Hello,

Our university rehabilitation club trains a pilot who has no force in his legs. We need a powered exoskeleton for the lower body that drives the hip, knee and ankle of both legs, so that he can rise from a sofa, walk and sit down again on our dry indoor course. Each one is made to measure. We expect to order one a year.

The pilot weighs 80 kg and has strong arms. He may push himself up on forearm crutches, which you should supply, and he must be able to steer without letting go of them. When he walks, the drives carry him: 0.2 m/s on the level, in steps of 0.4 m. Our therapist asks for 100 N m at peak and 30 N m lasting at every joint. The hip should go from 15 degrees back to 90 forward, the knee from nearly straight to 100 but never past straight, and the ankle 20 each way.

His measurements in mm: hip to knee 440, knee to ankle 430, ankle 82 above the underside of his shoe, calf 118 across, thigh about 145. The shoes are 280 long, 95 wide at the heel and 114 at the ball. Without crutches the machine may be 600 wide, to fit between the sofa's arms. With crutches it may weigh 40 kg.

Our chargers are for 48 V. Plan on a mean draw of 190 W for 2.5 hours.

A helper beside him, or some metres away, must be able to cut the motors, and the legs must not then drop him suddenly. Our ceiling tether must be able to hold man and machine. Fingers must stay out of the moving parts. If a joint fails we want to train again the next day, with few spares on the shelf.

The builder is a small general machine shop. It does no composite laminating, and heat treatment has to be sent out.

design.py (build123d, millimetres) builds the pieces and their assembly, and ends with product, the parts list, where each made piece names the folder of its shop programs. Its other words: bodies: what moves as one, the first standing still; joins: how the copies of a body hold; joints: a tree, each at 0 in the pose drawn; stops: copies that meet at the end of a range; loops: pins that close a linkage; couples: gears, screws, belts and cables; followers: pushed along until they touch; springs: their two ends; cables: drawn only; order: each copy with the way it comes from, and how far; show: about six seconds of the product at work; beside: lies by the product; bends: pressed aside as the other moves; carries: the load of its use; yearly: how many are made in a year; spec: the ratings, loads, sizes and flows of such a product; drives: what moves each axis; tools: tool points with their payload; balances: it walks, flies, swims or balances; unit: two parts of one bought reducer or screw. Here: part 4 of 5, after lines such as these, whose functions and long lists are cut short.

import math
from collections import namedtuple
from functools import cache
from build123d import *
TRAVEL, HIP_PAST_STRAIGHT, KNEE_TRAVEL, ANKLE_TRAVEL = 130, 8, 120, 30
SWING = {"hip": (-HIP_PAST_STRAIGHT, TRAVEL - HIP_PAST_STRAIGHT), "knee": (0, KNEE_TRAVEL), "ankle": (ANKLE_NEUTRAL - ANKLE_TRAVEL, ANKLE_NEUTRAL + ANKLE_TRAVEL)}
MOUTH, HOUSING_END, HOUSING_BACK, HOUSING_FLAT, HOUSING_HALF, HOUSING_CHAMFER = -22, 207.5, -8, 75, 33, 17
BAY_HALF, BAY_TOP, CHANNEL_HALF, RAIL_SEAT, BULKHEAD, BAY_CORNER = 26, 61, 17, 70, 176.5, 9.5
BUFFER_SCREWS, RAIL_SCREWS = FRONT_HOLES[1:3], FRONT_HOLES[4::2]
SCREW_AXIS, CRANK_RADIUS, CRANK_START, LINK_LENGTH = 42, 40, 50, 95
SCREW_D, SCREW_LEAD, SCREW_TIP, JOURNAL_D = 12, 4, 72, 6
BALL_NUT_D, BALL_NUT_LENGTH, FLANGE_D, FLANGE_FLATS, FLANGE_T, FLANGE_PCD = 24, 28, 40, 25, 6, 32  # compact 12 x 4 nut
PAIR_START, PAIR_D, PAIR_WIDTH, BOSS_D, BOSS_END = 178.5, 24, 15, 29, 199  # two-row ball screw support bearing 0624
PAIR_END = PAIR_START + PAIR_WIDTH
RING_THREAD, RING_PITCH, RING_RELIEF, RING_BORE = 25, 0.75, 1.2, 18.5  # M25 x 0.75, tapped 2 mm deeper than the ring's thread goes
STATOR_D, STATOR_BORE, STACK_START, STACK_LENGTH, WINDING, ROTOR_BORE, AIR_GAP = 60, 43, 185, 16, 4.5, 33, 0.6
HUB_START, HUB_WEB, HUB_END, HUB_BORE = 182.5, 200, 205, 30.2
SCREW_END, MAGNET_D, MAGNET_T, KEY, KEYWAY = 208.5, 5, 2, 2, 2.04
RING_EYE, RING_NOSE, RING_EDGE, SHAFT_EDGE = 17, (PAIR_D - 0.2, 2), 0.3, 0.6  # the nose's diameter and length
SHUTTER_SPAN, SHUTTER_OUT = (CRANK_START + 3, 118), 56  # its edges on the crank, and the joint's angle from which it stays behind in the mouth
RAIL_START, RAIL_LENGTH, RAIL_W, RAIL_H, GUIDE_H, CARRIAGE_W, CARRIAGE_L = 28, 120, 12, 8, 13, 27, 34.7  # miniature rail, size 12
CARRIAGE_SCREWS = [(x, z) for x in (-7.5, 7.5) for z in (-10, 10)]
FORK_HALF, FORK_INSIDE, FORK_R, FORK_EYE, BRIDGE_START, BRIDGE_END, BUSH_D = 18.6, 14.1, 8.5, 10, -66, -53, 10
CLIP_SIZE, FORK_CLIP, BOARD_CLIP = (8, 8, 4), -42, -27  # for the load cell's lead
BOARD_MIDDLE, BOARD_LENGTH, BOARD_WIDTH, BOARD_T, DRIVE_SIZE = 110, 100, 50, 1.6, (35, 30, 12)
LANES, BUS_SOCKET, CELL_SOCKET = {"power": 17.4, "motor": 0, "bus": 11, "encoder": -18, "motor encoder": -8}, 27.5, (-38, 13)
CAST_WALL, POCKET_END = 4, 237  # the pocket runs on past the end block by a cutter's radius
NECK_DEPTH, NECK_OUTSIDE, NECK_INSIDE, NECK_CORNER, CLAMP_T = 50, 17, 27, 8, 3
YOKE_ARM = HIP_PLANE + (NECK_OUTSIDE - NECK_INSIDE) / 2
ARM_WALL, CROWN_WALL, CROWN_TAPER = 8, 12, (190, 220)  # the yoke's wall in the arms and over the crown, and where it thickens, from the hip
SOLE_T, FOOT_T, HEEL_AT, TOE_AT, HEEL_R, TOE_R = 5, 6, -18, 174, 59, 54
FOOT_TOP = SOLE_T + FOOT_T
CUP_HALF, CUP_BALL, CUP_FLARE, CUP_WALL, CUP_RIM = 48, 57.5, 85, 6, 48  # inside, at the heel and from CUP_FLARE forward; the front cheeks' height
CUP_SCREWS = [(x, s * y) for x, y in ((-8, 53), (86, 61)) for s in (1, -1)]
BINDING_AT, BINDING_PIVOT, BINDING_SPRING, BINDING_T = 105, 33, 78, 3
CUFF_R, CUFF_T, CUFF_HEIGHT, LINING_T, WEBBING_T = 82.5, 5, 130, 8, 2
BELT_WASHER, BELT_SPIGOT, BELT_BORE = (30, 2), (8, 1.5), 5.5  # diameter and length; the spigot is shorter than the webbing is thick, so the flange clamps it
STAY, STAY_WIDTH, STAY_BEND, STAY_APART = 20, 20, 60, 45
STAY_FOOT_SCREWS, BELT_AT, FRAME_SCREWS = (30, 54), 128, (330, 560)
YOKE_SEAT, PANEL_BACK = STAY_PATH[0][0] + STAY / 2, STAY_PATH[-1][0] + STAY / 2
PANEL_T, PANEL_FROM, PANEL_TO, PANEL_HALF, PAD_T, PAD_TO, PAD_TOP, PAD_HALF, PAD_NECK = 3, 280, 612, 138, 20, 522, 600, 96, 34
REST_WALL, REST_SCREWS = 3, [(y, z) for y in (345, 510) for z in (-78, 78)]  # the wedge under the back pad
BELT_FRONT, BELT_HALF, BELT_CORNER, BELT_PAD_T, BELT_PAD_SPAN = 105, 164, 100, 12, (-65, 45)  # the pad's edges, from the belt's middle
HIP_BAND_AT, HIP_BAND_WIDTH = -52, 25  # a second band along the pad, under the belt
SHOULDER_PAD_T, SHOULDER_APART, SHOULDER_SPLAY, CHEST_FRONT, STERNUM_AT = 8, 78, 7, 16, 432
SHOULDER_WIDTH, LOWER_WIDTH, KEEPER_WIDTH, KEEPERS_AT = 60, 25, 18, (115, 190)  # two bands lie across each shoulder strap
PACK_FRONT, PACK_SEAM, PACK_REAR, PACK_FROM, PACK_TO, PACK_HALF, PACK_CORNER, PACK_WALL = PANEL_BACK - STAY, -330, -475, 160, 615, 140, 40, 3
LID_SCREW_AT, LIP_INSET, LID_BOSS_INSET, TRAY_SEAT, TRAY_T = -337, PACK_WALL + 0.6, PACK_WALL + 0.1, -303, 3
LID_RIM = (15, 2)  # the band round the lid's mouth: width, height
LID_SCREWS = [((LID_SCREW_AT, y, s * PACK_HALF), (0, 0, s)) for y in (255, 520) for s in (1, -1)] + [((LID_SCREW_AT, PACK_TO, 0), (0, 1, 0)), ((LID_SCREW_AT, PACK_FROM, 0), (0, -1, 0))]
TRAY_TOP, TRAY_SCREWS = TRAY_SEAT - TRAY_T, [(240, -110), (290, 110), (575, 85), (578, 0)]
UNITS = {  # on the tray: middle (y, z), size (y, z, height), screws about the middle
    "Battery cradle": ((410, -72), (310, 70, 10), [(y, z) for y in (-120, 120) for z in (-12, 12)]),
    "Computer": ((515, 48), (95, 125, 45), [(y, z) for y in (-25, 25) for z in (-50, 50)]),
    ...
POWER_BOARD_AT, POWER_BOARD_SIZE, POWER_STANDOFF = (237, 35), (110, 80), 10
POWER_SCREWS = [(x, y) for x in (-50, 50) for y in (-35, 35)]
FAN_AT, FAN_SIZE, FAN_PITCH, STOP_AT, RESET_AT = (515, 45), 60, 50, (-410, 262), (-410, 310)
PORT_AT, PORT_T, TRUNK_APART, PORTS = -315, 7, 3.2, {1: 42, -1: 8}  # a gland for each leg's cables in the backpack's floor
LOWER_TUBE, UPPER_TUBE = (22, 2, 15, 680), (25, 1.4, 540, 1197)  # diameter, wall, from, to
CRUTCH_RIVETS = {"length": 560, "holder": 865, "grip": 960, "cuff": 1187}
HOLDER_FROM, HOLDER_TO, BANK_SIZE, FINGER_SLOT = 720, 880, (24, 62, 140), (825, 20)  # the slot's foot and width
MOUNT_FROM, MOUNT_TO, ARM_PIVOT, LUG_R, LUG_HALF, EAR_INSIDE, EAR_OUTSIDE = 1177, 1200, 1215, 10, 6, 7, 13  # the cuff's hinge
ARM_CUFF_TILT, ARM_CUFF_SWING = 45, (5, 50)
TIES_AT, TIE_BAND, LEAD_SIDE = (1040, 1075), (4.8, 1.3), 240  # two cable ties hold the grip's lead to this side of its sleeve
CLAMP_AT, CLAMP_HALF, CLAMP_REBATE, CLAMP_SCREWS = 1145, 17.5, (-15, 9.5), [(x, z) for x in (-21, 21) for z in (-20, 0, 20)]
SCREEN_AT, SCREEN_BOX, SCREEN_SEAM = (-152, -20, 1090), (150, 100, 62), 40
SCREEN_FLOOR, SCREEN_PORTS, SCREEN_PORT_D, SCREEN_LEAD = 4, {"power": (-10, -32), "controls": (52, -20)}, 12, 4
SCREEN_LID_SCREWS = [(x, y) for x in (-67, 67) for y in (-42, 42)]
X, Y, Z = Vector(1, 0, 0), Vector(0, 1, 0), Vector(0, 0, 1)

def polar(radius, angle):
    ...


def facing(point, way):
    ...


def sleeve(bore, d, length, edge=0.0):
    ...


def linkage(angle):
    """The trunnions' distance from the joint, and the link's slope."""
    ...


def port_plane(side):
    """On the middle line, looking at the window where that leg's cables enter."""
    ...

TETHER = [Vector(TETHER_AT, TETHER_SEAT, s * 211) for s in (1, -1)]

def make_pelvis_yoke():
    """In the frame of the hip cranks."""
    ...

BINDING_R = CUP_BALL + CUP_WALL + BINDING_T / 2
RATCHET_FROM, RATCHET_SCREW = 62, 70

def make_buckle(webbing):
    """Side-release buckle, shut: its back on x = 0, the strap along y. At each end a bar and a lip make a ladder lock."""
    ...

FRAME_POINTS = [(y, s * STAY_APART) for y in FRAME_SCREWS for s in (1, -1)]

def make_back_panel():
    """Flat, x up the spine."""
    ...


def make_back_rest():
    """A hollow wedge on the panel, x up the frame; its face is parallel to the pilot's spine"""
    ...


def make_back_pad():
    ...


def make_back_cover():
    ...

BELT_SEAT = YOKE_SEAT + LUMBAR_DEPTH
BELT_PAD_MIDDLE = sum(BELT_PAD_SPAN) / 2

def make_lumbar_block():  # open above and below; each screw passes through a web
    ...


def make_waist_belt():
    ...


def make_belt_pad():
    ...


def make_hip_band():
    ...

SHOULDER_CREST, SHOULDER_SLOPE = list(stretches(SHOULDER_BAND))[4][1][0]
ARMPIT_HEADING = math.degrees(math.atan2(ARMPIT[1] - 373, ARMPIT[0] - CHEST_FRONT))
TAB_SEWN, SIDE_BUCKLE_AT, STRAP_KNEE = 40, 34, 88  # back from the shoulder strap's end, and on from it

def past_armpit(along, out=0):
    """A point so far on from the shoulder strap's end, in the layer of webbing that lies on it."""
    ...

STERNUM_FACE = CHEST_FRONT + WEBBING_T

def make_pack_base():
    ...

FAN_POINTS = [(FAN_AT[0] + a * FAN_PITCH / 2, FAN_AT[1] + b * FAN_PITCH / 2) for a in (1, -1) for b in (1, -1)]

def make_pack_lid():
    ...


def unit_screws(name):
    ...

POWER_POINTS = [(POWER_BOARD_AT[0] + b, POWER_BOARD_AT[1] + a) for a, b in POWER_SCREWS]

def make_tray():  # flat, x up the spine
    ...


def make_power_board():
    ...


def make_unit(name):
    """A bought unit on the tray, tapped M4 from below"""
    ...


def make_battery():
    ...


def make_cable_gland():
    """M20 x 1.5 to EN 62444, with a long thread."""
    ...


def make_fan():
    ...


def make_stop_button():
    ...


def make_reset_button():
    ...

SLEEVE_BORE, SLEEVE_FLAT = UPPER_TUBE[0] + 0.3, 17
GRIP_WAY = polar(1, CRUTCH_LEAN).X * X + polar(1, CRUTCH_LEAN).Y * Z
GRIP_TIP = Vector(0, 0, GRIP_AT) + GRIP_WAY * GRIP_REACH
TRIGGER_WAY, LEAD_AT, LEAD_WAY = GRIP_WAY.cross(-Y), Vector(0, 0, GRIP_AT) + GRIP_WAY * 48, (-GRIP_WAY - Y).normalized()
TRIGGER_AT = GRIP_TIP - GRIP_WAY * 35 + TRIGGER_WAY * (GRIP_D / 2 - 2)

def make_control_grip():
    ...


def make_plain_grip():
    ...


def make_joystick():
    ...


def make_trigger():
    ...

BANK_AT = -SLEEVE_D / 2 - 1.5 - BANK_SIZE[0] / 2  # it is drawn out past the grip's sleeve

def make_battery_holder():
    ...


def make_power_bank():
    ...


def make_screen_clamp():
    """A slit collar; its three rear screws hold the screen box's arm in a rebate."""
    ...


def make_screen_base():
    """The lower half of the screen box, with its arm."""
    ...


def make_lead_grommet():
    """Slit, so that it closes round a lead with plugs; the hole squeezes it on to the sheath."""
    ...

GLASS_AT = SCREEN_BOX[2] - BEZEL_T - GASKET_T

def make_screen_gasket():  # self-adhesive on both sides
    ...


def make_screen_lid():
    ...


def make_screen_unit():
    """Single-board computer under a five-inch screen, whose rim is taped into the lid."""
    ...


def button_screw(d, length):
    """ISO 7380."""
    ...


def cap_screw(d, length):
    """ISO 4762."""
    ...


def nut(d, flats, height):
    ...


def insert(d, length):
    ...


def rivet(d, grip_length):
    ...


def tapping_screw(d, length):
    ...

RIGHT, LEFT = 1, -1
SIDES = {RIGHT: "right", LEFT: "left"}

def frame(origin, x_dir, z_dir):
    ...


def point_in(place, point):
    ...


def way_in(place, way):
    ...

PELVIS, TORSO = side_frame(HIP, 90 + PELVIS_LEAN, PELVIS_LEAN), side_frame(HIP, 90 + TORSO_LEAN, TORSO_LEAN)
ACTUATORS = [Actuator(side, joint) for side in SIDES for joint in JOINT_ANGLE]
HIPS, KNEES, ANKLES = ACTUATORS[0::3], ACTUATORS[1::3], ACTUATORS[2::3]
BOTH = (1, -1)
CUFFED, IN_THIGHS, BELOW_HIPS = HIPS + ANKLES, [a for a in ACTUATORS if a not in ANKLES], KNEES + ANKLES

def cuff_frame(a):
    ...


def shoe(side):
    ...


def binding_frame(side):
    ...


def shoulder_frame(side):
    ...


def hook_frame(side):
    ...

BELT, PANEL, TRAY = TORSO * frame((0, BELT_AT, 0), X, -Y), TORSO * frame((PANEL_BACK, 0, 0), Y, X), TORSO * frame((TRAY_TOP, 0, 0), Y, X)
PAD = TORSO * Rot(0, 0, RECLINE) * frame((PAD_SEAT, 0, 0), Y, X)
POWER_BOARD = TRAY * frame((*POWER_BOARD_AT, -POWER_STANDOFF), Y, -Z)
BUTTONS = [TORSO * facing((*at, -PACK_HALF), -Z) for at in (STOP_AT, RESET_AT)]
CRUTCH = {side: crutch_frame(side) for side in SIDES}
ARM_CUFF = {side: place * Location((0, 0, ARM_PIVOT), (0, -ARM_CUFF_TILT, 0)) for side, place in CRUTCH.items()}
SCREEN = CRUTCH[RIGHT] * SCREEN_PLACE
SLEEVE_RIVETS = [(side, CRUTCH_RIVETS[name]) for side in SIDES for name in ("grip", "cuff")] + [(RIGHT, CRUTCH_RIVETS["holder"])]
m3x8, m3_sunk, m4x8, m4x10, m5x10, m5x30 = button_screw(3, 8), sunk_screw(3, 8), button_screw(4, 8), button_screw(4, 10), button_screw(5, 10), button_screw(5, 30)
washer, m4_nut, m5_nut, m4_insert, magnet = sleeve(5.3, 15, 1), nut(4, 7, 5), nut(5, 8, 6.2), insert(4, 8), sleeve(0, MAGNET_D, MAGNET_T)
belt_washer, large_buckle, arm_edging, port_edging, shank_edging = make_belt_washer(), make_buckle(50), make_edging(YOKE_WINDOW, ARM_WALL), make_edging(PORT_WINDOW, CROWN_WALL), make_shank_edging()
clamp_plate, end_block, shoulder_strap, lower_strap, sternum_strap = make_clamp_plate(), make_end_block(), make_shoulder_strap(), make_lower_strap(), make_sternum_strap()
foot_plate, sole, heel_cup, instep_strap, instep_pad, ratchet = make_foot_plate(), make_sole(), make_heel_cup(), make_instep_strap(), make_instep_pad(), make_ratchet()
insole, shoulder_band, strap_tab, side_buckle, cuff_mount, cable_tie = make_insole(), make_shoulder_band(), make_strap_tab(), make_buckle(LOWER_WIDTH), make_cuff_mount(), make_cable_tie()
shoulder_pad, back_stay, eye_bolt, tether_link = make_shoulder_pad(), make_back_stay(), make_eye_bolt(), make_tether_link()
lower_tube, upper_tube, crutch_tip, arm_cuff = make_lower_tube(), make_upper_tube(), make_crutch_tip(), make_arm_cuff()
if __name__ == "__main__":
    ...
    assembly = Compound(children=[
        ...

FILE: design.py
        *[shoe(side) * facing((x, y, FOOT_TOP), -Z) * m4_insert for side in SIDES for x, y in CUP_SCREWS],  # Heel cup insert
        *[shoe(side) * facing((x, y, SOLE_T), -Z) * button_screw(4, 12) for side in SIDES for x, y in CUP_SCREWS],  # Heel cup screw
        *[binding_frame(side) * facing((s * (CUP_BALL + CUP_WALL), BINDING_PIVOT, 0), s * X) * insert(5, 6) for side in SIDES for s in BOTH],  # Binding insert
        *[binding_frame(side) * facing((s * (BINDING_R + BINDING_T / 2), BINDING_PIVOT, 0), s * X) * button_screw(5, 8) for side in SIDES for s in BOTH],  # Binding screw
        *[binding_frame(side) * instep_strap for side in SIDES],  # Instep strap
        *[binding_frame(side) * instep_pad for side in SIDES],  # Instep pad
        *[binding_frame(side) * ratchet for side in SIDES],  # Ratchet buckle
        *[binding_frame(side) * facing((BINDING_R - BINDING_T / 2, RATCHET_SCREW, 0), -X) * m4x8 for side in SIDES],  # Ratchet screw
        PELVIS * make_pelvis_yoke(),  # Pelvis yoke-1
        *[PELVIS * frame((0, 0, side * YOKE_ARM), X, Y) * arm_edging for side in SIDES],  # Yoke arm edging
        *[PELVIS * port_plane(side).offset((NECK_OUTSIDE + NECK_INSIDE) / 2 - CROWN_WALL).location * port_edging for side in SIDES],  # Yoke port edging
        *[PELVIS * frame(point, X, Y) * eye_bolt for point in TETHER],  # Tether eye
        *[hook_frame(side) * tether_link for side in SIDES],  # Tether link
        *[TORSO * Pos(0, 0, side * STAY_APART) * back_stay for side in SIDES],  # Back stay
        *[TORSO * facing((YOKE_SEAT - STAY, y, side * STAY_APART), -X) * button_screw(6, 30) for side in SIDES for y in STAY_FOOT_SCREWS],  # Stay screw
        BELT * Pos(YOKE_SEAT, 0) * make_lumbar_block(),  # Lumbar block-1
        BELT * make_waist_belt(),  # Waist belt-1
        BELT * Pos(0, 0, -BELT_PAD_MIDDLE) * make_belt_pad(),  # Belt pad-1
        BELT * Pos(0, 0, -HIP_BAND_AT) * make_hip_band(),  # Hip band-1
        BELT * Pos(BELT_FRONT + WEBBING_T / 2, 0) * large_buckle,  # Belt buckle-1
        *[BELT * facing((BELT_SEAT + WEBBING_T, s * STAY_APART, 0), X) * belt_washer for s in BOTH],  # Belt washer
        *[BELT * facing((BELT_SEAT + WEBBING_T + BELT_WASHER[1], s * STAY_APART, 0), X) * cap_screw(5, 80) for s in BOTH],  # Belt screw
        *[BELT * facing((YOKE_SEAT - STAY, s * STAY_APART, 0), -X) * m5_nut for s in BOTH],  # Belt nut
        PANEL * make_back_panel(),  # Back panel-1
        PANEL * Pos(0, 0, PANEL_T) * make_back_rest(),  # Back rest-1
        *[PANEL * facing((y, z, PANEL_T), -Z) * m4_insert for y, z in REST_SCREWS],  # Back rest insert
        *[PANEL * facing((y, z, 0), -Z) * m4x10 for y, z in REST_SCREWS],  # Back rest screw
        PAD * make_back_pad(),  # Back pad-1
        PAD * Pos(0, 0, PAD_T) * make_back_cover(),  # Back cover-1
        *[PANEL * Pos(y, z, PANEL_T) * m5x30 for y, z in FRAME_POINTS],  # Frame screw
        *[shoulder_frame(side) * shoulder_strap for side in SIDES],  # Shoulder strap
        *[shoulder_frame(side) * shoulder_pad for side in SIDES],  # Shoulder pad
        *[shoulder_frame(side) * lower_strap for side in SIDES],  # Lower strap
        *[shoulder_frame(side) * strap_tab for side in SIDES],  # Strap tab
        *[shoulder_frame(side) * Location(past_armpit(SIDE_BUCKLE_AT, WEBBING_T / 2), ARMPIT_HEADING + 90) * side_buckle for side in SIDES],  # Shoulder buckle
        *[shoulder_frame(side) * Location(SHOULDER_CREST, SHOULDER_SLOPE) * frame((x, WEBBING_T / 2, 0), X, Y) * shoulder_band for side in SIDES for x in KEEPERS_AT],  # Shoulder band
        *[TORSO * frame((0, STERNUM_AT, 0), X, -side * Y) * sternum_strap for side in SIDES],  # Sternum strap
        TORSO * frame((STERNUM_FACE + WEBBING_T / 2, STERNUM_AT, 0), X, Y) * make_buckle(20),  # Sternum buckle-1
        TORSO * make_pack_base(),  # Backpack base-1
        *[TORSO * frame((PORT_AT, PACK_FROM, z), Z, -Y) * make_cable_gland() for z in PORTS.values()],  # Cable gland
        *[TORSO * frame((PORT_AT, PACK_FROM + PORT_T, z), Z, Y) * nut(20, 26, 6) for z in PORTS.values()],  # Gland nut
        TORSO * make_pack_lid(),  # Backpack lid-1
        *[TORSO * facing((PACK_FRONT, y, z), X) * insert(5, 10) for y, z in FRAME_POINTS],  # Frame insert
        *[TORSO * facing(Vector(point) - Vector(way) * LID_BOSS_INSET, way) * m4_insert for point, way in LID_SCREWS],  # Lid insert
        *[TORSO * facing(Vector(point) + Vector(way) * LID_RIM[1], way) * button_screw(4, 12) for point, way in LID_SCREWS],  # Lid screw
        *[TRAY * facing((y, z, TRAY_T), -Z) * m4_insert for y, z in TRAY_SCREWS],  # Tray insert
        *[TRAY * facing((y, z, 0), -Z) * m4x10 for y, z in TRAY_SCREWS],  # Tray screw
        TRAY * make_tray(),  # Equipment tray-1
        TRAY * Pos(UNITS["Battery cradle"][0]) * make_unit("Battery cradle"),  # Battery cradle-1
        TRAY * Pos(*UNITS["Battery cradle"][0], -UNITS["Battery cradle"][1][2]) * make_battery(),  # Battery-1
        TRAY * Pos(UNITS["Computer"][0]) * make_unit("Computer"),  # Computer-1
        TRAY * Pos(UNITS["Bus junction"][0]) * make_unit("Bus junction"),  # Bus junction-1
        TRAY * Pos(UNITS["Converter"][0]) * make_unit("Converter"),  # Converter-1
        TRAY * Pos(UNITS["Stop receiver"][0]) * make_unit("Stop receiver"),  # Stop receiver-1
        TRAY * Pos(UNITS["Contactor"][0]) * make_unit("Contactor"),  # Contactor-1
        TRAY * Pos(UNITS["Shunt regulator"][0]) * make_unit("Shunt regulator"),  # Shunt regulator-1
        TRAY * Pos(UNITS["Logic fuse block"][0]) * make_unit("Logic fuse block"),  # Logic fuse block-1
        TRAY * Pos(UNITS["Command radio"][0]) * make_unit("Command radio"),  # Command radio-1
        *[TRAY * Pos(y, z, TRAY_T) * m4x8 for name in UNITS for y, z in unit_screws(name)],  # Unit screw
        *[TRAY * facing((y, z, TRAY_T), -Z) * sleeve(3, 4.2, POWER_STANDOFF + TRAY_T) for y, z in POWER_POINTS],  # Power board standoff
        POWER_BOARD * make_power_board(),  # Power board-1
        *[POWER_BOARD * Pos(x, y, BOARD_T) * m3x8 for x, y in POWER_SCREWS],  # Power board screw
        TORSO * frame((PACK_REAR + PACK_WALL, *FAN_AT), Y, X) * make_fan(),  # Fan-1
        *[TORSO * facing((PACK_REAR, y, z), -X) * button_screw(4, 25) for y, z in FAN_POINTS],  # Fan screw
        *[TORSO * facing((PACK_REAR + PACK_WALL + 15, y, z), X) * m4_nut for y, z in FAN_POINTS],  # Fan nut
        BUTTONS[0] * make_stop_button(),  # Emergency stop button-1
        BUTTONS[1] * make_reset_button(),  # Reset button-1
        *[place * facing((0, 0, -PACK_WALL), -Z) * sleeve(22, 29, 6) for place in BUTTONS],  # Stop button nut
        *[place * lower_tube for place in CRUTCH.values()],  # Crutch lower tube
        *[place * upper_tube for place in CRUTCH.values()],  # Crutch upper tube
        *[place * crutch_tip for place in CRUTCH.values()],  # Crutch tip
        *[place * cuff_mount for place in CRUTCH.values()],  # Crutch cuff mount
        *[place * arm_cuff for place in ARM_CUFF.values()],  # Crutch arm cuff
        *[place * facing((0, -EAR_OUTSIDE, 0), -Y) * button_screw(5, 25) for place in ARM_CUFF.values()],  # Crutch hinge screw
        *[place * facing((0, EAR_OUTSIDE, 0), Y) * insert(5, 6) for place in ARM_CUFF.values()],  # Crutch hinge insert
        CRUTCH[RIGHT] * make_control_grip(),  # Crutch control grip-1
        CRUTCH[LEFT] * make_plain_grip(),  # Crutch plain grip-1
        *[place * facing((0, -UPPER_TUBE[0] / 2, CRUTCH_RIVETS["length"]), -Y) * rivet(5, UPPER_TUBE[0]) for place in CRUTCH.values()],  # Crutch tube rivet
        *[CRUTCH[side] * facing((0, -SLEEVE_FLAT, z), -Y) * rivet(5, 2 * SLEEVE_FLAT) for side, z in SLEEVE_RIVETS],  # Crutch sleeve rivet
        CRUTCH[RIGHT] * facing(GRIP_TIP, GRIP_WAY) * make_joystick(),  # Joystick-1
        CRUTCH[RIGHT] * facing(TRIGGER_AT, TRIGGER_WAY) * make_trigger(),  # Trigger-1
        *[CRUTCH[RIGHT] * Location((0, 0, z), LEAD_SIDE) * cable_tie for z in TIES_AT],  # Crutch cable tie
        CRUTCH[RIGHT] * make_battery_holder(),  # Crutch battery holder-1
        CRUTCH[RIGHT] * Pos(BANK_AT, 0, HOLDER_FROM + 4) * make_power_bank(),  # Crutch battery-1
        CRUTCH[RIGHT] * make_screen_base(),  # Screen box base-1
        *[SCREEN * Pos(x, y) * make_lead_grommet() for x, y in SCREEN_PORTS.values()],  # Lead grommet
        CRUTCH[RIGHT] * make_screen_clamp(),  # Screen clamp-1
        *[CRUTCH[RIGHT] * facing((x, -CLAMP_HALF, CLAMP_AT + z), -Y) * button_screw(4, 35) for x, z in CLAMP_SCREWS],  # Screen clamp screw
        *[CRUTCH[RIGHT] * facing((x, CLAMP_HALF, CLAMP_AT + z), Y) * m4_insert for x, z in CLAMP_SCREWS],  # Screen clamp insert
        SCREEN * make_screen_unit(),  # Crutch computer-1
        SCREEN * Pos(0, 0, GLASS_AT) * make_screen_gasket(),  # Screen gasket-1
        SCREEN * make_screen_lid(),  # Screen box lid-1
        *[SCREEN * Pos(x, y, SCREEN_SEAM + 4) * tapping_screw(2.9, 13) for x, y in SCREEN_LID_SCREWS],  # Screen lid screw
    ])


# ================================================================ product
def made(name, material, finish, **more):
    return {name: {"folder": name.lower().replace(" ", "_"), "material": material, "finish": finish, **more}}


def unit(bought, material, finish, grams, *threads):
    return {"bought": bought, "material": material, "finish": finish, "grams": grams, **({"threads": list(threads)} if threads else {})}


def thread(d, pitch, start, way, length, male=False):
    return {"male": male, "d": d, "pitch": pitch, "from": list(Vector(start)), "to": list(Vector(start) + way * length)}


def standard(bought, *names, finish="blackened steel"):
    return {name: {"bought": bought, "finish": finish} for name in names}


BLUE, BLACK, CARBON, NYLON, GREY = "#2a6fd6 anodised aluminium", "#1c1c1e anodised aluminium", "#26262a paint", "#1d1d20 plastic", "#55565a plastic"
MOTOR = "frameless torque motor 60 x 16, bore 33, 0.7 N m, 2.1 N m peak, 48 V, 6 A, 20 A peak"
BALL_SCREW = "ball screw and nut 12 x 4, thread 106 long, compact flanged nut with wipers, machined end, 4.4 kN dynamic, 7.1 kN static"
GUIDE = "profile rail and carriage miniature 12, standard, 120 long, tapped from below, 2.84 kN"
LOAD_CELL = "rod-end load cell 5 kN, spherical eye bore 8, stud M8"
JOINT_BUSH = "dry plain bearing with collar, PTFE on steel, bore 15, outside 17, collar 23, 6.5 long, 19 kN static"
SCREW_BEARING = "two-row axial angular contact ball bearing for screw drives 0624, 60 degrees, sealed, 6 x 24 x 15, 8.5 kN static"
RING_BOLT = "ring bolt M12 with captive pear link, stainless, 340 kg"
BATTERY = "lithium-ion bicycle battery 48 V 10 Ah, 480 Wh, on its locking keyhole cradle, with key switch, protection board and thermistor"
UNIT_NAMES = {
    "Battery cradle": (BATTERY, "black plastic", 250),
    "Computer": ("COM Express computer module on its carrier, with heat sink, 12 V 25 W", "aluminium", 480),
    "Bus junction": ("EtherCAT junction, three ports, with logic supply in the cable, 12 V 2 W", "grey plastic", 130),
    "Converter": ("DC-DC converter 48 V to 12 V, 100 W", "aluminium", 220),
    "Stop receiver": ("wireless emergency stop receiver with relay contact, 48 V 1 W", "yellow plastic", 70),
    "Contactor": ("sealed DC contactor 100 A, normally open, coil 48 V 4 W", "black plastic", 190),
    "Shunt regulator": ("shunt regulator with its own resistor, set to 57 V, 600 W for 2 s, 25 W mean", "aluminium", 120),
    "Logic fuse block": ("blade fuse block, two ways of 2 A, 32 V", "black plastic", 25),
    "Command radio": ("USB radio module 2.4 GHz with built-in antenna, 5 V 1 W", "black plastic", 20),
}
PIECES = {
    **made("Actuator housing", "aluminium 7075-T6", BLUE, threads=[thread(RING_THREAD, RING_PITCH, (BOSS_END, SCREW_AXIS, 0), -X, BOSS_END - PAIR_END)]),
    **made("Motor cap", "aluminium 6061-T6", BLACK), **made("Encoder cap", "aluminium 6061-T6", BLUE), **made("Bearing plug", "aluminium 5052-H32", BLUE),
    **made("Crank", "aluminium 7075-T6", BLACK), **made("Nut block", "aluminium 7075-T6", "aluminium"), **made("Link fork", "aluminium 7075-T6", "aluminium", threads=[thread(8, 1.25, (BRIDGE_START, 0, 0), X, BRIDGE_END - BRIDGE_START)]),
    **made("Joint shaft", "stainless steel 316", "ground steel"), **made("Magnet holder", "brass C360", "brass"), **made("Cheek tie", "aluminium 7075-T6", "aluminium"),
    **made("Rotor hub", "steel C45", "blackened steel"), **made("Hub spacer", "steel C45", "blackened steel"),
    **made("Bearing ring", "steel C45", "blackened steel", threads=[thread(RING_THREAD, RING_PITCH, (0, 0, BOSS_END), -Z, BOSS_END - PAIR_END - RING_NOSE[1], male=True)]),
    **made("Joint guard", "PA12", NYLON), **made("Shutter half", "PA12", NYLON), **made("Shutter cover", "PA12", NYLON), **made("Slide buffer", "acetal (POM)", "black plastic"), **made("Service cover", "aluminium 5052-H32", BLACK),
    **made("Hip shutter spring", "spring steel", "steel"), **made("Shutter spring", "spring steel", "steel"),
    **made("Stop plate", "aluminium 7075-T6", "aluminium"), **made("Knee rear plate", "aluminium 7075-T6", "aluminium"), **made("Hip stop plate", "aluminium 7075-T6", "aluminium"),
    **made("Knee stop plate", "aluminium 7075-T6", "aluminium"), **made("Ankle stop plate", "aluminium 7075-T6", "aluminium"),
    **made("Drive plate", "aluminium 5052-H32", BLACK), **made("Carrier board", "FR4", "green"), **made("Clamp plate", "aluminium 7075-T6", "#3a3a3e anodised aluminium"), **made("Cable clamp", "PA12", NYLON),
    **made("Thigh link", "aluminium 5052-H32", CARBON), **made("End block", "aluminium 6061-T6", BLACK), **made("Motor guard", "PA12", NYLON),
    **made("Right shank", "aluminium A356", CARBON), **made("Left shank", "aluminium A356", CARBON), **made("Pelvis yoke", "aluminium A356", CARBON),
    **made("Right foot upright", "aluminium 7075-T6", BLACK), **made("Left foot upright", "aluminium 7075-T6", BLACK), **made("Foot plate", "aluminium 7075-T6", BLACK),
    **made("Sole", "rubber", "black rubber"), **made("Insole", "rubber", "black rubber"), **made("Heel cup", "PA12", NYLON), **made("Instep strap", "leather", NYLON), **made("Instep pad", "foam", NYLON),
    **made("Thigh cuff", "aluminium 5052-H32", CARBON), **made("Thigh lining", "foam", NYLON), **made("Thigh strap", "fabric", GREY),
    **made("Cuff spacer", "aluminium 5052-H32", BLACK), **made("Thigh strap pad", "foam", NYLON),
    **made("Shin bracket", "aluminium 5052-H32", BLACK), **made("Shin shell", "PA12", NYLON), **made("Shin lining", "foam", NYLON), **made("Shin strap", "fabric", NYLON),
    **made("Back stay", "aluminium 6061-T6", BLACK), **made("Back panel", "aluminium 5052-H32", BLACK), **made("Back rest", "PA12", NYLON), **made("Back pad", "foam", NYLON), **made("Back cover", "fabric", NYLON),
    **made("Lumbar block", "PA12", NYLON), **made("Hip band", "fabric", GREY),
    **made("Waist belt", "fabric", GREY), **made("Belt pad", "foam", NYLON), **made("Belt washer", "aluminium 6061-T6", "aluminium"), **made("Strap tab", "fabric", NYLON), **made("Shoulder band", "fabric", GREY),
    **made("Shoulder strap", "fabric", NYLON), **made("Shoulder pad", "foam", NYLON), **made("Lower strap", "fabric", NYLON), **made("Sternum strap", "fabric", NYLON),
    **made("Backpack base", "PA12", NYLON), **made("Backpack lid", "PA12", NYLON), **made("Equipment tray", "aluminium 5052-H32", "aluminium"), **made("Power board", "FR4", "green"),
    **made("Crutch lower tube", "aluminium 6061-T6", BLACK), **made("Crutch upper tube", "aluminium 6061-T6", BLACK), **made("Crutch cuff mount", "PA12", NYLON), **made("Crutch arm cuff", "PA12", NYLON),
    **made("Crutch control grip", "PA12", NYLON), **made("Crutch plain grip", "PA12", NYLON), **made("Crutch battery holder", "PA12", NYLON),
    **made("Screen box base", "PA12", GREY), **made("Screen box lid", "PA12", "white plastic"), **made("Screen gasket", "foam", NYLON), **made("Screen clamp", "PA12", "#c9c9cf plastic"),
    "Motor stator": unit(MOTOR, "laminated silicon steel", "steel", 140), "Motor windings": unit(MOTOR, "copper, potted", "copper", 60),
    "Motor rotor": unit(MOTOR, "steel ring with neodymium magnets", "nickel", 70),
    "Ball screw": unit(BALL_SCREW, "bearing steel", "bright steel", 105, thread(SCREW_D, SCREW_LEAD, (0, 0, SCREW_TIP), Z, PAIR_START - SCREW_TIP, male=True),
                       thread(JOURNAL_D, 0.5, (0, 0, SCREW_END), -Z, SCREW_END - HUB_END + 0.4, male=True)),
    "Ball nut": unit(BALL_SCREW, "bearing steel", "grey steel", 90, thread(SCREW_D, SCREW_LEAD, (0, 0, 0), X, BALL_NUT_LENGTH)),
    "Guide rail": unit(GUIDE, "bearing steel", "ground steel", 75, *[thread(3, 0.5, (x, RAIL_SEAT, 0), -Y, RAIL_H) for x in RAIL_SCREWS]),
    "Guide carriage": unit(GUIDE, "bearing steel", "ground steel", 34, *[thread(3, 0.5, (x, RAIL_SEAT - GUIDE_H, z), Y, 4) for x, z in CARRIAGE_SCREWS]),
    "Load cell": unit(LOAD_CELL, "stainless steel", "stainless steel", 36, thread(8, 1.25, (LINK_LENGTH + BRIDGE_END, 0, 0), -X, BRIDGE_END - BRIDGE_START + 4.5, male=True)),
    "Load cell ball": unit(LOAD_CELL, "bearing steel", "chrome", 11),
    "Joint bush": unit(JOINT_BUSH, "steel, bronze and PTFE", "bronze", 4),
    "Stop buffer": unit("copolyester elastomer bumper strip 12 x 5, 63 Shore D, cut to 22", "thermoplastic copolyester rubber", "yellow rubber", 1.6),
    "Lead clip": unit("self-adhesive cable clip 8 x 8, for a 2 mm lead", "pa6", "black plastic", 0.3),
    "Crutch cable tie": unit("nylon cable tie, 4.8 wide, pulled tight and cut short", "pa66", "white plastic", 1.4),
    "Screw bearing inner rings": unit(SCREW_BEARING, "bearing steel", "steel", 10), "Screw bearing outer rings": unit(SCREW_BEARING, "bearing steel", "steel", 22),
    "Fork bush": unit("dry plain bearing with collar, PTFE on steel, bore 8, outside 10, 5.5 long", "steel, bronze and PTFE", "bronze", 2),
    "Rotor key": unit("parallel key DIN6885 B 2 x 2, cut to 4.5", "steel C45", "steel", 0.15),
    "Trunnion pin": unit("hardened dowel pin with pulling thread 8 m6 x 18, steel, ISO 8735", "hardened steel, 60 HRC", "ground steel", 6.2),
    **{name: unit("hardened dowel pin 8 m6 x 30, steel, ISO 8734", "hardened steel, 60 HRC", "ground steel", 11.8) for name in ("Crank pin", "Tang dowel")},
    "Motor encoder": unit("magnetic incremental encoder module, on axis, 4096 steps, 5 V", "glass-epoxy board", "green", 4),
    "Joint encoder": unit("magnetic absolute encoder module, on axis, 14 bit, 5 V", "glass-epoxy board", "green", 1),
    "Servo drive": unit("miniature EtherCAT servo drive 35 x 30, 48 V, 10 A, 20 A peak", "aluminium and circuit board", "gold", 22),
    **{name: unit(bought, "bought unit", finish, grams, *[thread(4, 0.7, (a, b, 0), -Z, 7) for a, b in UNITS[name][2]]) for name, (bought, finish, grams) in UNIT_NAMES.items()},
    "Battery": unit(BATTERY, "lithium-ion cells in a plastic case", "black plastic", 2900),
    "Cable gland": unit("cable gland M20 x 1.5, long thread, with slit insert for two cables", "pa6", "black plastic", 11, thread(20, 1.5, (0, 0, -15), Z, 15, male=True)),
    "Gland nut": unit("gland lock nut M20 x 1.5", "pa6", "black plastic", 2, thread(20, 1.5, (0, 0, 0), Z, 6)),
    "Lead grommet": unit("slit strain relief grommet, for a 4 mm lead and a 12 hole", "rubber", "black rubber", 1.5),
    **{name: unit(f"rubber edge strip for a wall of {wall} mm, cut to {length}", "rubber", "black rubber", 1)
       for name, wall, length in (("Shank edging", CAST_WALL, 100), ("Yoke arm edging", ARM_WALL, 86), ("Yoke port edging", CROWN_WALL, 104))},
    "Fan": unit("axial fan 60 x 60 x 15, 12 V 1.6 W, 28 m3/h", "pbt, glass-filled", "black plastic", 41),
    "Emergency stop button": unit("latching mushroom stop switch with two break contacts, 60 V 2 A, for a 22.3 hole", "pa6", "red plastic", 56, thread(22, 1.5, (0, 0, -13), Z, 12.5, male=True)),
    "Reset button": unit("flush momentary push button with one make contact, 60 V 2 A, for a 22.3 hole", "pa6", "blue plastic", 32, thread(22, 1.5, (0, 0, -13), Z, 12.5, male=True)),
    "Stop button nut": unit("panel ring nut M22 x 1.5", "pa6", "grey plastic", 4, thread(22, 1.5, (0, 0, 0), Z, 6)),
    "Tether eye": unit(RING_BOLT, "stainless steel", "stainless steel", 160, thread(12, 1.75, (0, 0, -20.5), Z, 20.5, male=True)),
    "Tether link": unit(RING_BOLT, "stainless steel", "stainless steel", 62),
    "Ratchet buckle": unit("snowboard ratchet buckle with toothed strap", "aluminium and nylon", "aluminium", 45, thread(4, 0.7, (BINDING_R + BINDING_T / 2, RATCHET_SCREW, 0), X, 7)),
    **{name: unit(f"side-release buckle clip with ladder locks, for {webbing} mm webbing", "pom", "black plastic", grams)
       for name, webbing, grams in (("Shin buckle", 38, 18), ("Thigh buckle", 50, 28), ("Belt buckle", 50, 28), ("Sternum buckle", 20, 7), ("Shoulder buckle", 25, 10))},
    "Crutch tip": unit("crutch ferrule for 22 mm tube, domed", "rubber", "black rubber", 85),
    "Joystick": unit("thumb joystick, two axes, Hall effect, 5 V", "pa6", "black plastic", 15), "Trigger": unit("momentary push button 12 mm, 5 V", "pa6", "black plastic", 4),
    "Crutch battery": unit("USB power bank 5 V 10 Ah, with protection board and thermistor", "lithium-ion cells in a plastic case", "black plastic", 240),
    "Crutch computer": unit("single-board computer with radio and 5 inch screen, 5 V 5 W", "glass and circuit board", "black glass", 150),
    **{name: unit("large washer ISO7093 M5, 15 x 1", "zinc steel", "zinc steel", 1.2) for name in ("Link washer", "End block washer")},
    **{name: unit("neodymium magnet 5 x 2, magnetised across its diameter", "neodymium", "nickel", 0.3) for name in ("Motor encoder magnet", "Joint encoder magnet")},
    # Each screw in metal, the bearing ring and the two thin nuts of an actuator are set with medium thread lock, which is not listed as a join
    **standard("ISO7380 M3x6", "Motor encoder screw", "Service cover screw"), **standard("ISO7380 M3x8", "Motor cap screw", "Drive plate screw", "Carrier screw", "Power board screw"),
    **standard("ISO7380 M3x8", "Rail screw", finish="stainless steel"), **standard("ISO7380 M3x10", "Buffer screw", finish="stainless steel"),
    **standard("ISO10642 M3x8", "Encoder cap screw"), **standard("ISO10642 M3x10", "Joint guard screw"), **standard("ISO4762 M3x12", "Ball nut screw"), **standard("ISO4762 M3x30", "Carriage screw"),
    **standard("ISO7380 M4x8", "Motor guard screw", "Ratchet screw", "Unit screw", finish="stainless steel"), **standard("ISO7380 M4x10", "Stop plate screw", "Far stop screw", "Tray screw", "Back rest screw"),
    **standard("ISO7380 M4x10", "Shaft screw", finish="stainless steel"), **standard("ISO7380 M4x16", "Cheek tie screw"), **standard("ISO10642 M5x20", "Thigh cuff screw"),
    **standard("ISO7380 M4x12", "Shin screw", "Heel cup screw", "Lid screw"), **standard("ISO7380 M4x20", "Shank cable screw"), **standard("ISO7380 M4x25", "Fan screw", "Thigh cable screw"), **standard("ISO7380 M4x35", "Screen clamp screw"),
    **standard("ISO7380 M5x8", "Binding screw", finish="stainless steel"), **standard("ISO7380 M5x10", "Link screw"), **standard("ISO7380 M5x16", "End block screw", "Cuff screw"),
    **standard("ISO7380 M5x30", "Frame screw"), **standard("ISO7380 M5x25", "Crutch hinge screw"), **standard("ISO4762 M5x80", "Belt screw"), **standard("ISO7380 M6x45", "Clamp screw"), **standard("RIVET 5x25", "Crutch tube rivet"), **standard("RIVET 5x34", "Crutch sleeve rivet"),
    **standard("ISO7380 M6x16", "Upright screw"), **standard("ISO7380 M6x30", "Stay screw"), **standard("TAPPING 2.9x13", "Screen lid screw"),
    **standard("ISO4035 M6x0.5", "Rotor lock nut"), **standard("ISO4035 M8", "Load cell jam nut"),
    **standard("ISO10511 M4", "Fan nut", "Thigh cable nut"), **standard("ISO7040 M5", "Belt nut"),
    **standard("INSERT M4x8", "Shin insert", "Heel cup insert", "Lid insert", "Tray insert", "Back rest insert", "Screen clamp insert", finish="brass"),
    **standard("INSERT M5x6", "Binding insert", "Crutch hinge insert", finish="brass"), **standard("INSERT M5x10", "Frame insert", finish="brass"),
    **standard("STANDOFF M3x14", "Carrier standoff", finish="zinc steel"), **standard("STANDOFF M3x13", "Power board standoff", finish="zinc steel"),
}
BODIES = {name: [] for name in ["pelvis", *[f"{word} {link}" for word in SIDES.values() for link in ("thigh", "shank", "foot", "arm cuff")], *[f"{a.name} {part}" for a in ACTUATORS for part in ("screw", "slide", "link", "shutter")]]}
JOINS = []


def copies(name, index=0, count=1):
    """The copies of a piece that belong to the index-th actuator, leg or crutch, where each has count of them."""
    return [f"{name}-{index * count + k + 1}" for k in range(count)]

def put(names, body, place=None, way=None, travel=40):
    """One step of the order; it also enters the copies in their body, or each in its own."""
    for k, name in enumerate(names):
        if body and not name.startswith("@"):
            BODIES[body if isinstance(body, str) else body[k]].append(name)
    if way is None:
        return {"put": names}
    if isinstance(way, list):
        return {"put": names, "path": [[round(v * leg.length, 4) for v in way_in(place, leg)] for leg in way]}
    return {"put": names, "from": way_in(place, way), "travel": travel}


def group(name, steps, place=None, way=None, travel=40):
    return [{"group": name, "steps": steps}, put(["@" + name], None, place, way, travel)]


def join(how, firsts, seconds):
    JOINS.extend([first, seconds[k % len(seconds)], how] for k, first in enumerate(firsts))


def cable_clamp_steps(a, travel):
    return [put([half], a.body, a.housing, Y, travel) for half in copies("Cable clamp", ACTUATORS.index(a), 2)]


def stop_plates(a):
    """The two rear ones, then the two front ones."""
    rear = copies("Knee rear plate", KNEES.index(a), 2) if a in KNEES else copies("Stop plate", CUFFED.index(a), 2)
    return rear + copies(f"{a.joint.title()} stop plate", list(SIDES).index(a.side), 2)


def shutter_spring(a):
    return copies("Hip shutter spring", HIPS.index(a))[0] if a in HIPS else copies("Shutter spring", BELOW_HIPS.index(a))[0]


def actuator_steps(a):
    i, at, fixed, out = ACTUATORS.index(a), a.housing, a.body, a.output
    screw, slide, link, shutter = (f"{a.name} {part}" for part in ("screw", "slide", "link", "shutter"))
    c = lambda name, count=1: copies(name, i, count)
    for how, first, count, second in [
            ("glue", "Motor stator", 1, "Actuator housing"), ("glue", "Motor rotor", 1, "Rotor hub"), ("glue", "Magnet holder", 1, "Ball screw"), ("glue", "Motor encoder magnet", 1, "Magnet holder"),
            ("glue", "Joint encoder magnet", 1, "Joint shaft"), ("glue", "Joint encoder", 1, "Encoder cap"), ("glue", "Bearing plug", 1, "Actuator housing"), ("glue", "Shutter cover", 1, "Shutter half"),
            ("press", "Crank pin", 1, "Crank"), ("press", "Joint bush", 2, "Actuator housing"), ("press", "Trunnion pin", 2, "Nut block"),
            ("press", "Fork bush", 2, "Link fork"), ("press", "Carrier standoff", 4, "Drive plate"), ("solder", "Servo drive", 1, "Carrier board")]:
        join(how, c(first, count), c(second))
    sides, plates, clips = list(enumerate(BOTH)), stop_plates(a), c("Lead clip", 2)
    join("glue", c("Stop buffer", 4), plates)
    stops = [step for plate, buffer, face, way, travel in zip(plates, c("Stop buffer", 4), (-X, -X, X, X), (-Y, -Y, -X, -X), (90, 90, 110, 110))
             for step in group(f"{plate} and buffer", [put([plate], fixed), put([buffer], fixed, at, face, 15)], at, way, travel)]
    join("glue", clips, c("Link fork") + c("Carrier board"))
    # The ball nut's screws are only snugged here. With screw and bearings in, the nut is run up to the motor's end, where it finds the screw's axis,
    # and they are tightened through the key holes in the bulkhead before the rotor goes on.
    train = [
        put(c("Ball screw") + c("Ball nut"), [screw, slide]), put(c("Nut block"), slide, at, -X, 130), put(c("Ball nut screw", 4), slide, at, X, 40),
        *group(f"{a.name} fork", [put(c("Link fork"), link), *[put([c("Fork bush", 2)[k]], link, a.link, [-s * Z * 8, Y * 30]) for k, s in sides], put(clips[:1], link, a.link, [-Z * 2, Y * 30]),
                                  *group(f"{a.name} load cell", [put(c("Load cell") + c("Load cell ball"), [link, out]), put(c("Load cell jam nut"), link, a.link, X, 20)], a.link, -X, 20)], at, -Y, 60),
        *[put([c("Trunnion pin", 2)[k]], slide, at, s * Z, 20) for k, s in sides],
        put(c("Crank"), out, a.crank, -X, 70), put(c("Crank pin"), out, at, Z), put(c("Joint guard"), out, a.crank, Y, 70),
        *[put([c("Joint guard screw", 2)[k]], out, at, s * Z, 20) for k, s in sides],
        put(c("Shutter cover"), shutter, at, -Z, 40), put(c("Shutter half"), shutter, at, Z, 40), put([shutter_spring(a)], fixed, at, Z, 15)]
    electronics = [
        put(c("Drive plate"), fixed), put(c("Carrier standoff", 4), fixed, at, -Y, 20),
        *group(f"{a.name} board", [put(c("Carrier board"), fixed), put(c("Servo drive"), fixed, at, -Y, 20), put(clips[1:], fixed, at, Y, 20)], at, Y, 20), put(c("Carrier screw", 4), fixed, at, Y, 20)]
    return [
        put(c("Actuator housing"), fixed), put(c("Motor stator") + c("Motor windings"), fixed, at, X),
        put(c("Guide rail") + c("Guide carriage"), [fixed, slide], at, -Y, 100), put(c("Rail screw", 5), fixed, at, Y, 20),
        put(c("Slide buffer"), fixed, at, -Y, 100), put(c("Buffer screw", 2), fixed, at, Y, 20),
        *[put([c("Joint bush", 2)[k]], fixed, at, [-s * Z * 10, -Y * 50]) for k, s in sides],
        *group(f"{a.name} linkage", train, at, [-X * 34, -Y * 130]), put(c("Carriage screw", 4), slide, at, -Y, 80), put(c("Joint shaft"), out, at, Z, 70), put(c("Shaft screw"), out, a.crank, -Y, 20),
        *stops, put(c("Cheek tie"), fixed, at, -Y, 40),  # going in, the tie lifts the leg of the shutter's spring
        *[put(c("Stop plate screw", 4)[2 * k:2 * k + 2] + c("Far stop screw", 4)[2 * k:2 * k + 2] + [c("Cheek tie screw", 2)[k]], fixed, at, s * Z, 20) for k, s in sides],
        put(c("Screw bearing outer rings") + c("Screw bearing inner rings"), [fixed, screw], at, X), put(c("Bearing ring"), fixed, at, X), put(c("Hub spacer"), screw, at, X),
        put(c("Rotor key"), screw, a.motor, [X * 3, Z * 30]),
        *group(f"{a.name} rotor", [put(c("Rotor hub"), screw), put(c("Motor rotor"), screw, at, X, 30)], at, X), put(c("Rotor lock nut"), screw, at, X, 20),
        put(c("Magnet holder"), screw, at, X, 20), put(c("Motor encoder magnet"), screw, at, X, 20),
        put(c("Motor cap"), fixed, at, X, 20), put(c("Motor cap screw", 4), fixed, at, X, 20), put(c("Motor encoder"), fixed, at, X, 20), put(c("Motor encoder screw", 2), fixed, at, X, 20),
        put(c("Joint encoder magnet"), out, at, -Z, 20), *group(f"{a.name} cap", [put(c("Encoder cap"), fixed), put(c("Joint encoder"), fixed, at, Z, 20)], at, -Z, 20),
        put(c("Encoder cap screw"), fixed, at, -Z, 20), put(c("Bearing plug"), fixed, at, Z, 20),
        *group(f"{a.name} electronics", electronics, at, -Y), put(c("Drive plate screw", 4), fixed, at, -Y, 20)]


def mount_steps(a):
    """The actuator goes into its link from the open side; its power and bus plugs are then pushed home through the window, and the cover goes on."""
    i = ACTUATORS.index(a)
    return [*group(f"{a.name} actuator", actuator_steps(a), a.housing, Y, 110),
            *[put(copies(name, 2 * i + k, 3), a.body, a.housing, s * Z, 20) for k, s in enumerate(BOTH) for name in ("Link washer", "Link screw")],
            put(copies("Service cover", i), a.body, a.web, Z, 20), put(copies("Service cover screw", i, 2), a.body, a.web, Z, 20)]


def clamp_steps(a, socket):
    i = ACTUATORS.index(a)
    join("press", copies("Tang dowel", i, 2), [socket])
    return [put(copies("Tang dowel", i, 2), a.output, a.crank, a.outward * Z, 50), put(copies("Clamp plate", i), a.output, a.crank, a.outward * Z, 20), put(copies("Clamp screw", i, 4), a.output, a.crank, a.outward * Z, 50)]


def end_block_steps(a):
    i = CUFFED.index(a)
    washers = [put(copies("End block washer", ANKLES.index(a), 2), a.body, a.housing, a.side * Z, 20)] if a in ANKLES else []
    return [put(copies("End block", i), a.body, a.housing, Y, 90), *washers, put(copies("End block screw", i, 2), a.body, a.housing, a.side * Z, 20)]


def threaded(names, body):
    return {**put(names, body), "in_place": "threaded"}


def thigh_steps(i):
    a, cuff = HIPS[i], cuff_frame(HIPS[i])
    c = lambda name, count=1: copies(name, i, count)
    join("glue", c("Thigh lining") + c("Thigh strap pad"), c("Thigh cuff") + c("Thigh strap", 2)[:1])
    join("clamp", c("Thigh buckle") * 2, c("Thigh strap", 2))
    clamps = [step for b in (a, KNEES[i]) for step in (
        *cable_clamp_steps(b, 100), put(copies("Thigh cable screw", IN_THIGHS.index(b)), b.body, b.housing, -Y, 30), put(copies("Thigh cable nut", IN_THIGHS.index(b)), b.body, b.housing, Y, 100))]
    straps = [put(c("Thigh cuff") + c("Thigh buckle"), a.body), threaded(c("Thigh strap", 2), a.body)]
    return [put(c("Thigh link"), a.body), *clamps, *mount_steps(a), *mount_steps(KNEES[i]), *end_block_steps(a),
            put(c("Motor guard"), a.body, a.housing, Y, 30), *[put([c("Motor guard screw", 2)[k]], a.body, a.housing, Y + s * Z, 20) for k, s in enumerate(BOTH)],
            put(c("Cuff spacer"), a.body, cuff, Y, 20), *group(f"{a.body} cuff", straps, cuff, Y, 20), put(c("Thigh cuff screw", 2), a.body, cuff, Y, 25),
            put(c("Thigh lining"), a.body, cuff, Z, 140), put(c("Thigh strap pad"), a.body, cuff, Z, 110)]


def foot_steps(i):
    side, body, floor = ANKLES[i].side, ANKLES[i].output, Location()
    binding = binding_frame(side)
    c = lambda name, count=1: copies(name, i, count)
    join("glue", c("Sole") + c("Insole"), c("Foot plate"))
    join("press", c("Heel cup insert", 4) + c("Binding insert", 2), c("Heel cup"))
    join("glue", c("Instep pad"), c("Instep strap"))
    strap = [put(c("Instep strap"), body), put(c("Instep pad"), body, floor, X, 60), put(c("Ratchet buckle"), body, binding, X, 20), put(c("Ratchet screw"), body, binding, -X, 20)]
    cup = [put(c("Heel cup"), body), put(c("Heel cup insert", 4), body, floor, -Z, 20), *[put([c("Binding insert", 2)[k]], body, binding, s * X, 20) for k, s in enumerate(BOTH)],
           *group(f"{body} strap", strap, floor, Z, 60), *[put([c("Binding screw", 2)[k]], body, binding, s * X, 20) for k, s in enumerate(BOTH)]]
    return [put(c("Foot plate"), body), put([f"{SIDES[side].title()} foot upright-1"], body, floor, Z, 20), put(c("Upright screw", 4), body, floor, -Z, 25), put(c("Insole"), body, floor, Z, 20),
            *group(f"{body} binding", cup, floor, Z, 20), put(c("Heel cup screw", 4), body, floor, -Z, 20), put(c("Sole"), body, floor, -Z, 20)]


def shank_steps(i):
    a, cuff, shank = ANKLES[i], cuff_frame(ANKLES[i]), f"{SIDES[ANKLES[i].side].title()} shank-1"
    c = lambda name, count=1: copies(name, i, count)
    join("press", c("Shin insert", 2), c("Shin shell"))
    join("glue", c("Shin lining") + c("Shin strap"), c("Shin shell"))
    join("clamp", c("Shin buckle"), c("Shin strap"))
    join("glue", c("Shank edging"), [shank])
    shell = [put(c("Shin shell"), a.body), put(c("Shin insert", 2), a.body, cuff, -X, 20), put(c("Shin lining"), a.body, cuff, X, 70),
             *group(f"{a.body} strap", [put(c("Shin buckle"), a.body), threaded(c("Shin strap"), a.body)], a.housing, [-Y * 12, X * 110])]
    return [put([shank], a.body), put(c("Shank edging"), a.body, a.housing, Y), *cable_clamp_steps(a, 110), put(c("Shank cable screw"), a.body, a.housing, Y, 110), *mount_steps(a),
            *end_block_steps(a), *group(a.output, foot_steps(i), a.crank, a.outward * -Z, 60), *clamp_steps(a, f"{SIDES[a.side].title()} foot upright-1"),
            put(c("Shin bracket"), a.body, cuff, Y, 20), put(c("Cuff screw", 2), a.body, cuff, Y, 25),
            *group(f"{a.body} cuff", shell, cuff, [X * 2, Y * 130]), put(c("Shin screw", 2), a.body, cuff, -X, 20)]


def leg_steps(i):
    hip, knee = HIPS[i], KNEES[i]
    leg = [*group(hip.body, thigh_steps(i)), *group(knee.output, shank_steps(i), knee.crank, -X, 50), *clamp_steps(knee, f"{SIDES[knee.side].title()} shank-1")]
    return [*group(f"{SIDES[hip.side]} leg", leg, hip.crank, hip.outward * Z, 250), *clamp_steps(hip, "Pelvis yoke-1")]


def torso_steps():
    step = lambda names, way=None, travel=40: put(names, "pelvis", TORSO, way, travel)
    c = lambda name, count=1: copies(name, 0, count)
    join("press", c("Frame insert", 4) + c("Lid insert", 6) + c("Tray insert", 4), c("Backpack base"))
    join("press", c("Power board standoff", 4), c("Equipment tray"))
    join("press", c("Back rest insert", 4), c("Back rest"))
    join("glue", c("Back rest") + c("Back cover"), c("Back pad"))
    join("glue", c("Yoke arm edging", 2) + c("Yoke port edging", 2), c("Pelvis yoke"))
    join("glue", c("Shoulder pad", 2), c("Shoulder strap", 2))
    join("sew", c("Strap tab", 2) + c("Sternum strap", 2) + c("Shoulder band", 4)[::2] + c("Shoulder band", 4)[1::2], c("Shoulder strap", 2))
    join("sew", c("Strap tab", 2), c("Shoulder buckle", 2))
    join("clamp", c("Lower strap", 2), c("Shoulder buckle", 2))
    join("clamp", c("Sternum buckle") * 2, c("Sternum strap", 2))
    join("glue", c("Waist belt") + c("Hip band"), c("Belt pad"))
    join("clamp", c("Belt buckle"), c("Waist belt"))
    tray = [step(c("Equipment tray")), step(c("Power board standoff", 4), X, 20), step([f"{name}-1" for name in UNITS][1:], -X, 20),
            step(c("Battery cradle") + c("Battery"), -X, 20), step(c("Unit screw", sum(len(u[2]) for u in UNITS.values())), X, 20),
            step(c("Power board"), -X, 20), step(c("Power board screw", 4), -X, 20)]
    lid = [step(c("Backpack lid")), step(c("Fan"), X, 160), step(c("Fan screw", 4), -X, 30), step(c("Fan nut", 4), X, 150),
           step(c("Emergency stop button") + c("Reset button"), -Z, 60), step(c("Stop button nut", 2), [Z * 50, X * 110])]
    pack = [step(c("Backpack base")), step(c("Frame insert", 4), X, 20), step(c("Cable gland", 2), -Y, 20), step(c("Gland nut", 2), [Y * 25, -X * 50]), step(c("Tray insert", 4), -X, 60), *[step([name], Vector(way), 20) for name, (_, way) in zip(c("Lid insert", 6), LID_SCREWS)],
            *group("tray", tray, TORSO, -X, 60), step(c("Tray screw", 4), -X, 110), *group("lid", lid, TORSO, -X, 100), *[step([name], Vector(way), 20) for name, (_, way) in zip(c("Lid screw", 6), LID_SCREWS)]]
    outward = polar(1, ARMPIT_HEADING + 90)
    harness = [move for k, side in enumerate(SIDES) for move in (
        put(copies("Shoulder pad", k), "pelvis", shoulder_frame(side), side * Z, 70), put(copies("Shoulder band", k, 2), "pelvis", shoulder_frame(side), Y, 15),
        *group(f"{SIDES[side]} tab", [step(copies("Shoulder buckle", k)), threaded(copies("Strap tab", k), "pelvis")], shoulder_frame(side), outward, 15))]
    rest = [step(c("Back rest")), step(c("Back rest insert", 4), -X, 20), step(c("Back pad"), X, 30), step(c("Back cover"), X, 20)]
    back = [step(c("Back panel")), *group("back rest", rest, TORSO, X, 20), step(c("Back rest screw", 4), -X, 20), threaded(c("Shoulder strap", 2), "pelvis"), *harness, threaded(c("Lower strap", 2), "pelvis"),
            *group("sternum", [step(c("Sternum buckle")), threaded(c("Sternum strap", 2), "pelvis")], TORSO, X, 20)]
    belt = [step(c("Belt buckle")), threaded(c("Waist belt"), "pelvis"), step(c("Belt pad"), Y, 110), step(c("Hip band"), -X, 20)]
    edgings = [put(c("Yoke arm edging", 2), "pelvis", PELVIS, -Y, 20), *[put(copies("Yoke port edging", k), "pelvis", PELVIS, port_plane(side).z_dir, 20) for k, side in enumerate(SIDES)]]
    return [*edgings, step(c("Back stay", 2), -X, 30), step(c("Stay screw", 4), -X), *group("backpack", pack, TORSO, -X, 30), *group("back", back, TORSO, X, 20), step(c("Frame screw", 4), X),
            step(c("Lumbar block"), X, 20), *group("belt", belt, TORSO, X, 20), step(c("Belt washer", 2), X, 20), step(c("Belt screw", 2), X, 90), step(c("Belt nut", 2), -X, 20),
            *[put(copies("Tether eye", k) + copies("Tether link", k), "pelvis", PELVIS, Y, 30) for k in range(2)]]


def crutch_steps(i):
    """Cut to the pilot's size, with no length adjuster; tubes and sleeves are bonded and riveted"""
    side = list(SIDES)[i]
    step = lambda names, way=None, travel=40, place=CRUTCH[side]: put(names, "pelvis", place, way, travel)
    c = lambda name, count=1: copies(name, i, count)

    def fitted(piece, where, travel):
        pin = copies("Crutch sleeve rivet", SLEEVE_RIVETS.index((side, CRUTCH_RIVETS[where])))
        join("glue", piece, c("Crutch upper tube"))
        join("stake", pin, piece)
        return [step(piece, Z, travel), step(pin, -Y, 50)]

    join("press", c("Crutch tip"), c("Crutch lower tube"))
    join("glue", c("Crutch lower tube"), c("Crutch upper tube"))
    join("stake", c("Crutch tube rivet"), c("Crutch upper tube"))
    steps = [step(c("Crutch lower tube")), step(c("Crutch tip"), -Z, 60), step(c("Crutch upper tube"), Z, 160), step(c("Crutch tube rivet"), -Y, 50)]
    if side == RIGHT:
        inserts = c("Screen clamp insert", 6)
        join("glue", c("Joystick") + c("Trigger"), c("Crutch control grip"))
        join("snap", c("Crutch battery"), c("Crutch battery holder"))
        join("snap", c("Lead grommet", 2), c("Screen box base"))
        join("clamp", c("Screen clamp"), c("Crutch upper tube"))
        join("press", inserts, c("Screen box base") * 3 + c("Screen clamp") * 3)
        join("tie", c("Crutch cable tie", 2), c("Crutch control grip"))
        join("glue", c("Crutch computer") + c("Screen box lid"), c("Screen gasket"))
        lid = [step(c("Screen box lid")), step(c("Screen gasket"), -Z, 40, SCREEN), step(c("Crutch computer"), -Z, 40, SCREEN)]
        box = [step(c("Screen box base")), step(inserts[:3], Y, 20), step(c("Lead grommet", 2), -Z, 15, SCREEN), *group("screen lid", lid, SCREEN, Z), step(c("Screen lid screw", 4), Z, 40, SCREEN)]
        steps += [*fitted(c("Crutch battery holder"), "holder", 520), *fitted(c("Crutch control grip"), "grip", 310), step(c("Joystick"), GRIP_WAY), step(c("Trigger"), TRIGGER_WAY, 20),
                  step(c("Screen clamp"), Z, 130), step(inserts[3:], Y, 20), *group("screen box", box, CRUTCH[side], Y), step(c("Screen clamp screw", 6), -Y, 50), step(c("Crutch battery"), Z, 160),
                  {**step(c("Crutch cable tie", 2)), "in_place": "tied"}]
    else:
        steps += fitted(["Crutch plain grip-1"], "grip", 310)
    join("press", c("Crutch hinge insert"), c("Crutch arm cuff"))
    hinge = [put(c(name), f"{SIDES[side]} arm cuff", CRUTCH[side], way) for name, way in (("Crutch arm cuff", Z), ("Crutch hinge insert", Y), ("Crutch hinge screw", -Y))]
    return group(f"{SIDES[side]} crutch", [*steps, *fitted(c("Crutch cuff mount"), "cuff", 40), *hinge], Location(), -side * Y, 200)


# The cables are laid before their clamps, glands and the lids are shut; the order has no step for them
ORDER = [put(["Pelvis yoke-1"], "pelvis"), *leg_steps(0), *leg_steps(1), *torso_steps(), *crutch_steps(0), *crutch_steps(1)]


def swing_of(a):
    return [a.hand * (angle - a.angle) for angle in SWING[a.joint]]


def joints_of(a):
    """The driven joint (hip and ankle: plus lifts knee and toes; knee: plus bends it), and the slide, link, screw and shutter that follow it."""
    at, axis, span = point_in(a.housing, (0, 0, 0)), way_in(a.housing, Z), sorted(swing_of(a))
    on, moves = (a.body, a.output)[::a.hand]
    return [{"name": a.name, "type": "hinge", "on": on, "moves": moves, "at": at, "axis": axis, "range": span},
            {"name": f"{a.name} slide", "type": "slide", "on": a.body, "moves": f"{a.name} slide", "at": point_in(a.slide, (0, 0, 0)), "axis": way_in(a.housing, X)},
            {"name": f"{a.name} link", "type": "hinge", "on": f"{a.name} slide", "moves": f"{a.name} link", "at": point_in(a.slide, (0, 0, 0)), "axis": axis},
            {"name": f"{a.name} screw", "type": "hinge", "on": a.body, "moves": f"{a.name} screw", "at": point_in(a.motor, (0, 0, PAIR_START)), "axis": way_in(a.housing, X)},
            {"name": f"{a.name} shutter", "type": "hinge", "on": a.body, "moves": f"{a.name} shutter", "at": at, "axis": axis, "range": [angle - a.shutter_angle for angle in (SWING[a.joint][0], SHUTTER_OUT)]}]


def arm_cuff_joint(i, side):
    """The hinge screw, set with thread lock, squeezes the ears on the lug, so the cuff follows the forearm and stays where it is left."""
    return {"name": f"{SIDES[side]} arm cuff", "type": "hinge", "on": "pelvis", "moves": f"{SIDES[side]} arm cuff", "at": point_in(ARM_CUFF[side], (0, 0, 0)), "axis": way_in(ARM_CUFF[side], -Y),
            "range": [tilt - ARM_CUFF_TILT for tilt in ARM_CUFF_SWING], "holds_by": copies("Crutch arm cuff", i) + copies("Crutch cuff mount", i)}


def cable(d, finish, *runs):
    """A cable along corners, which are rounded; each run is (body, frame, corners in that frame)."""
    corners = [(body, (place * Pos(Vector(point))).position) for body, place, points in runs for point in points]
    legs = [b[1] - a[1] for a, b in zip(corners, corners[1:])]
    wanted = [0, *[6 * d * math.tan(math.radians(a.get_angle(b)) / 2) + 0.5 for a, b in zip(legs, legs[1:])], 0]
    share = [min(1, (leg.length - 0.3) / (a + b)) for leg, a, b in zip(legs, wanted, wanted[1:])]
    marks = [(*corners[0], legs[0])]
    for k in range(1, len(legs)):
        setback = wanted[k] * min(share[k - 1:k + 1])
        marks += [(corners[k][0], corners[k][1] + leg.normalized() * setback * way, leg) for leg, way in ((legs[k - 1], -1), (legs[k], 1))]
    marks.append((*corners[-1], legs[-1]))
    marks = [mark for mark, after in zip(marks, marks[1:] + [None]) if mark is marks[0] or not after or (after[1] - mark[1]).length > 1]
    return {"d": d, "finish": finish, "through": [[body, point_in(Location(), point), way_in(Location(), way)] for body, point, way in marks]}


SHEATH = "black rubber"
NEAR, FAR, OVER, UNDER = BOARD_MIDDLE - BOARD_LENGTH / 2, BOARD_MIDDLE + BOARD_LENGTH / 2, 1.5, 7.1  # the carrier's sockets, in the actuator's frame


def actuator_cables(a):
    here = lambda *points: (a.body, a.housing, points)
    motor, encoder, lane = LANES["motor"], LANES["encoder"], LANES["motor encoder"]
    groove, cell, clip = -HOUSING_HALF + 1.2, CELL_SOCKET[1], CLIP_SIZE[2] / 2
    loop = 130 - (linkage(-HIP_PAST_STRAIGHT)[0] - a.reach) / 2  # the load cell's lead rolls in a loop between its two clips, half as far as the nut goes
    return [
        cable(4, SHEATH, here((FAR, OVER, motor), (HOUSING_END - 3.5, -1.5, 0), (HOUSING_END - 3.5, SCREW_AXIS - STATOR_D / 2 + 1.8, 0))),
        cable(2, SHEATH, here((FAR, UNDER, lane), (FAR + 4, UNDER, lane), (FAR + 14, 4, lane), (HOUSING_END + 11, 3, lane), (HOUSING_END + 6.5, SCREW_AXIS - 10, -6))),
        cable(1.5, SHEATH, here((6.5, 4.2, groove - 0.6), (20, 0, groove), (40, -6.25, groove), (50, -10.4, groove + 1.5), (50, -11, -20), (50, UNDER, encoder), (NEAR, UNDER, encoder))),
        cable(2, SHEATH, (f"{a.name} link", a.link, [(18 - LINK_LENGTH, 7, 0), (18.5 - LINK_LENGTH, 11.5, 2), (FORK_CLIP, 11.5, FORK_INSIDE - clip), (FORK_CLIP, -14, FORK_INSIDE - clip)]),
              here((loop, 22, cell), (loop, UNDER + 0.5, cell), (BOARD_MIDDLE + CELL_SOCKET[0] + 3, UNDER + 0.5, cell)))]
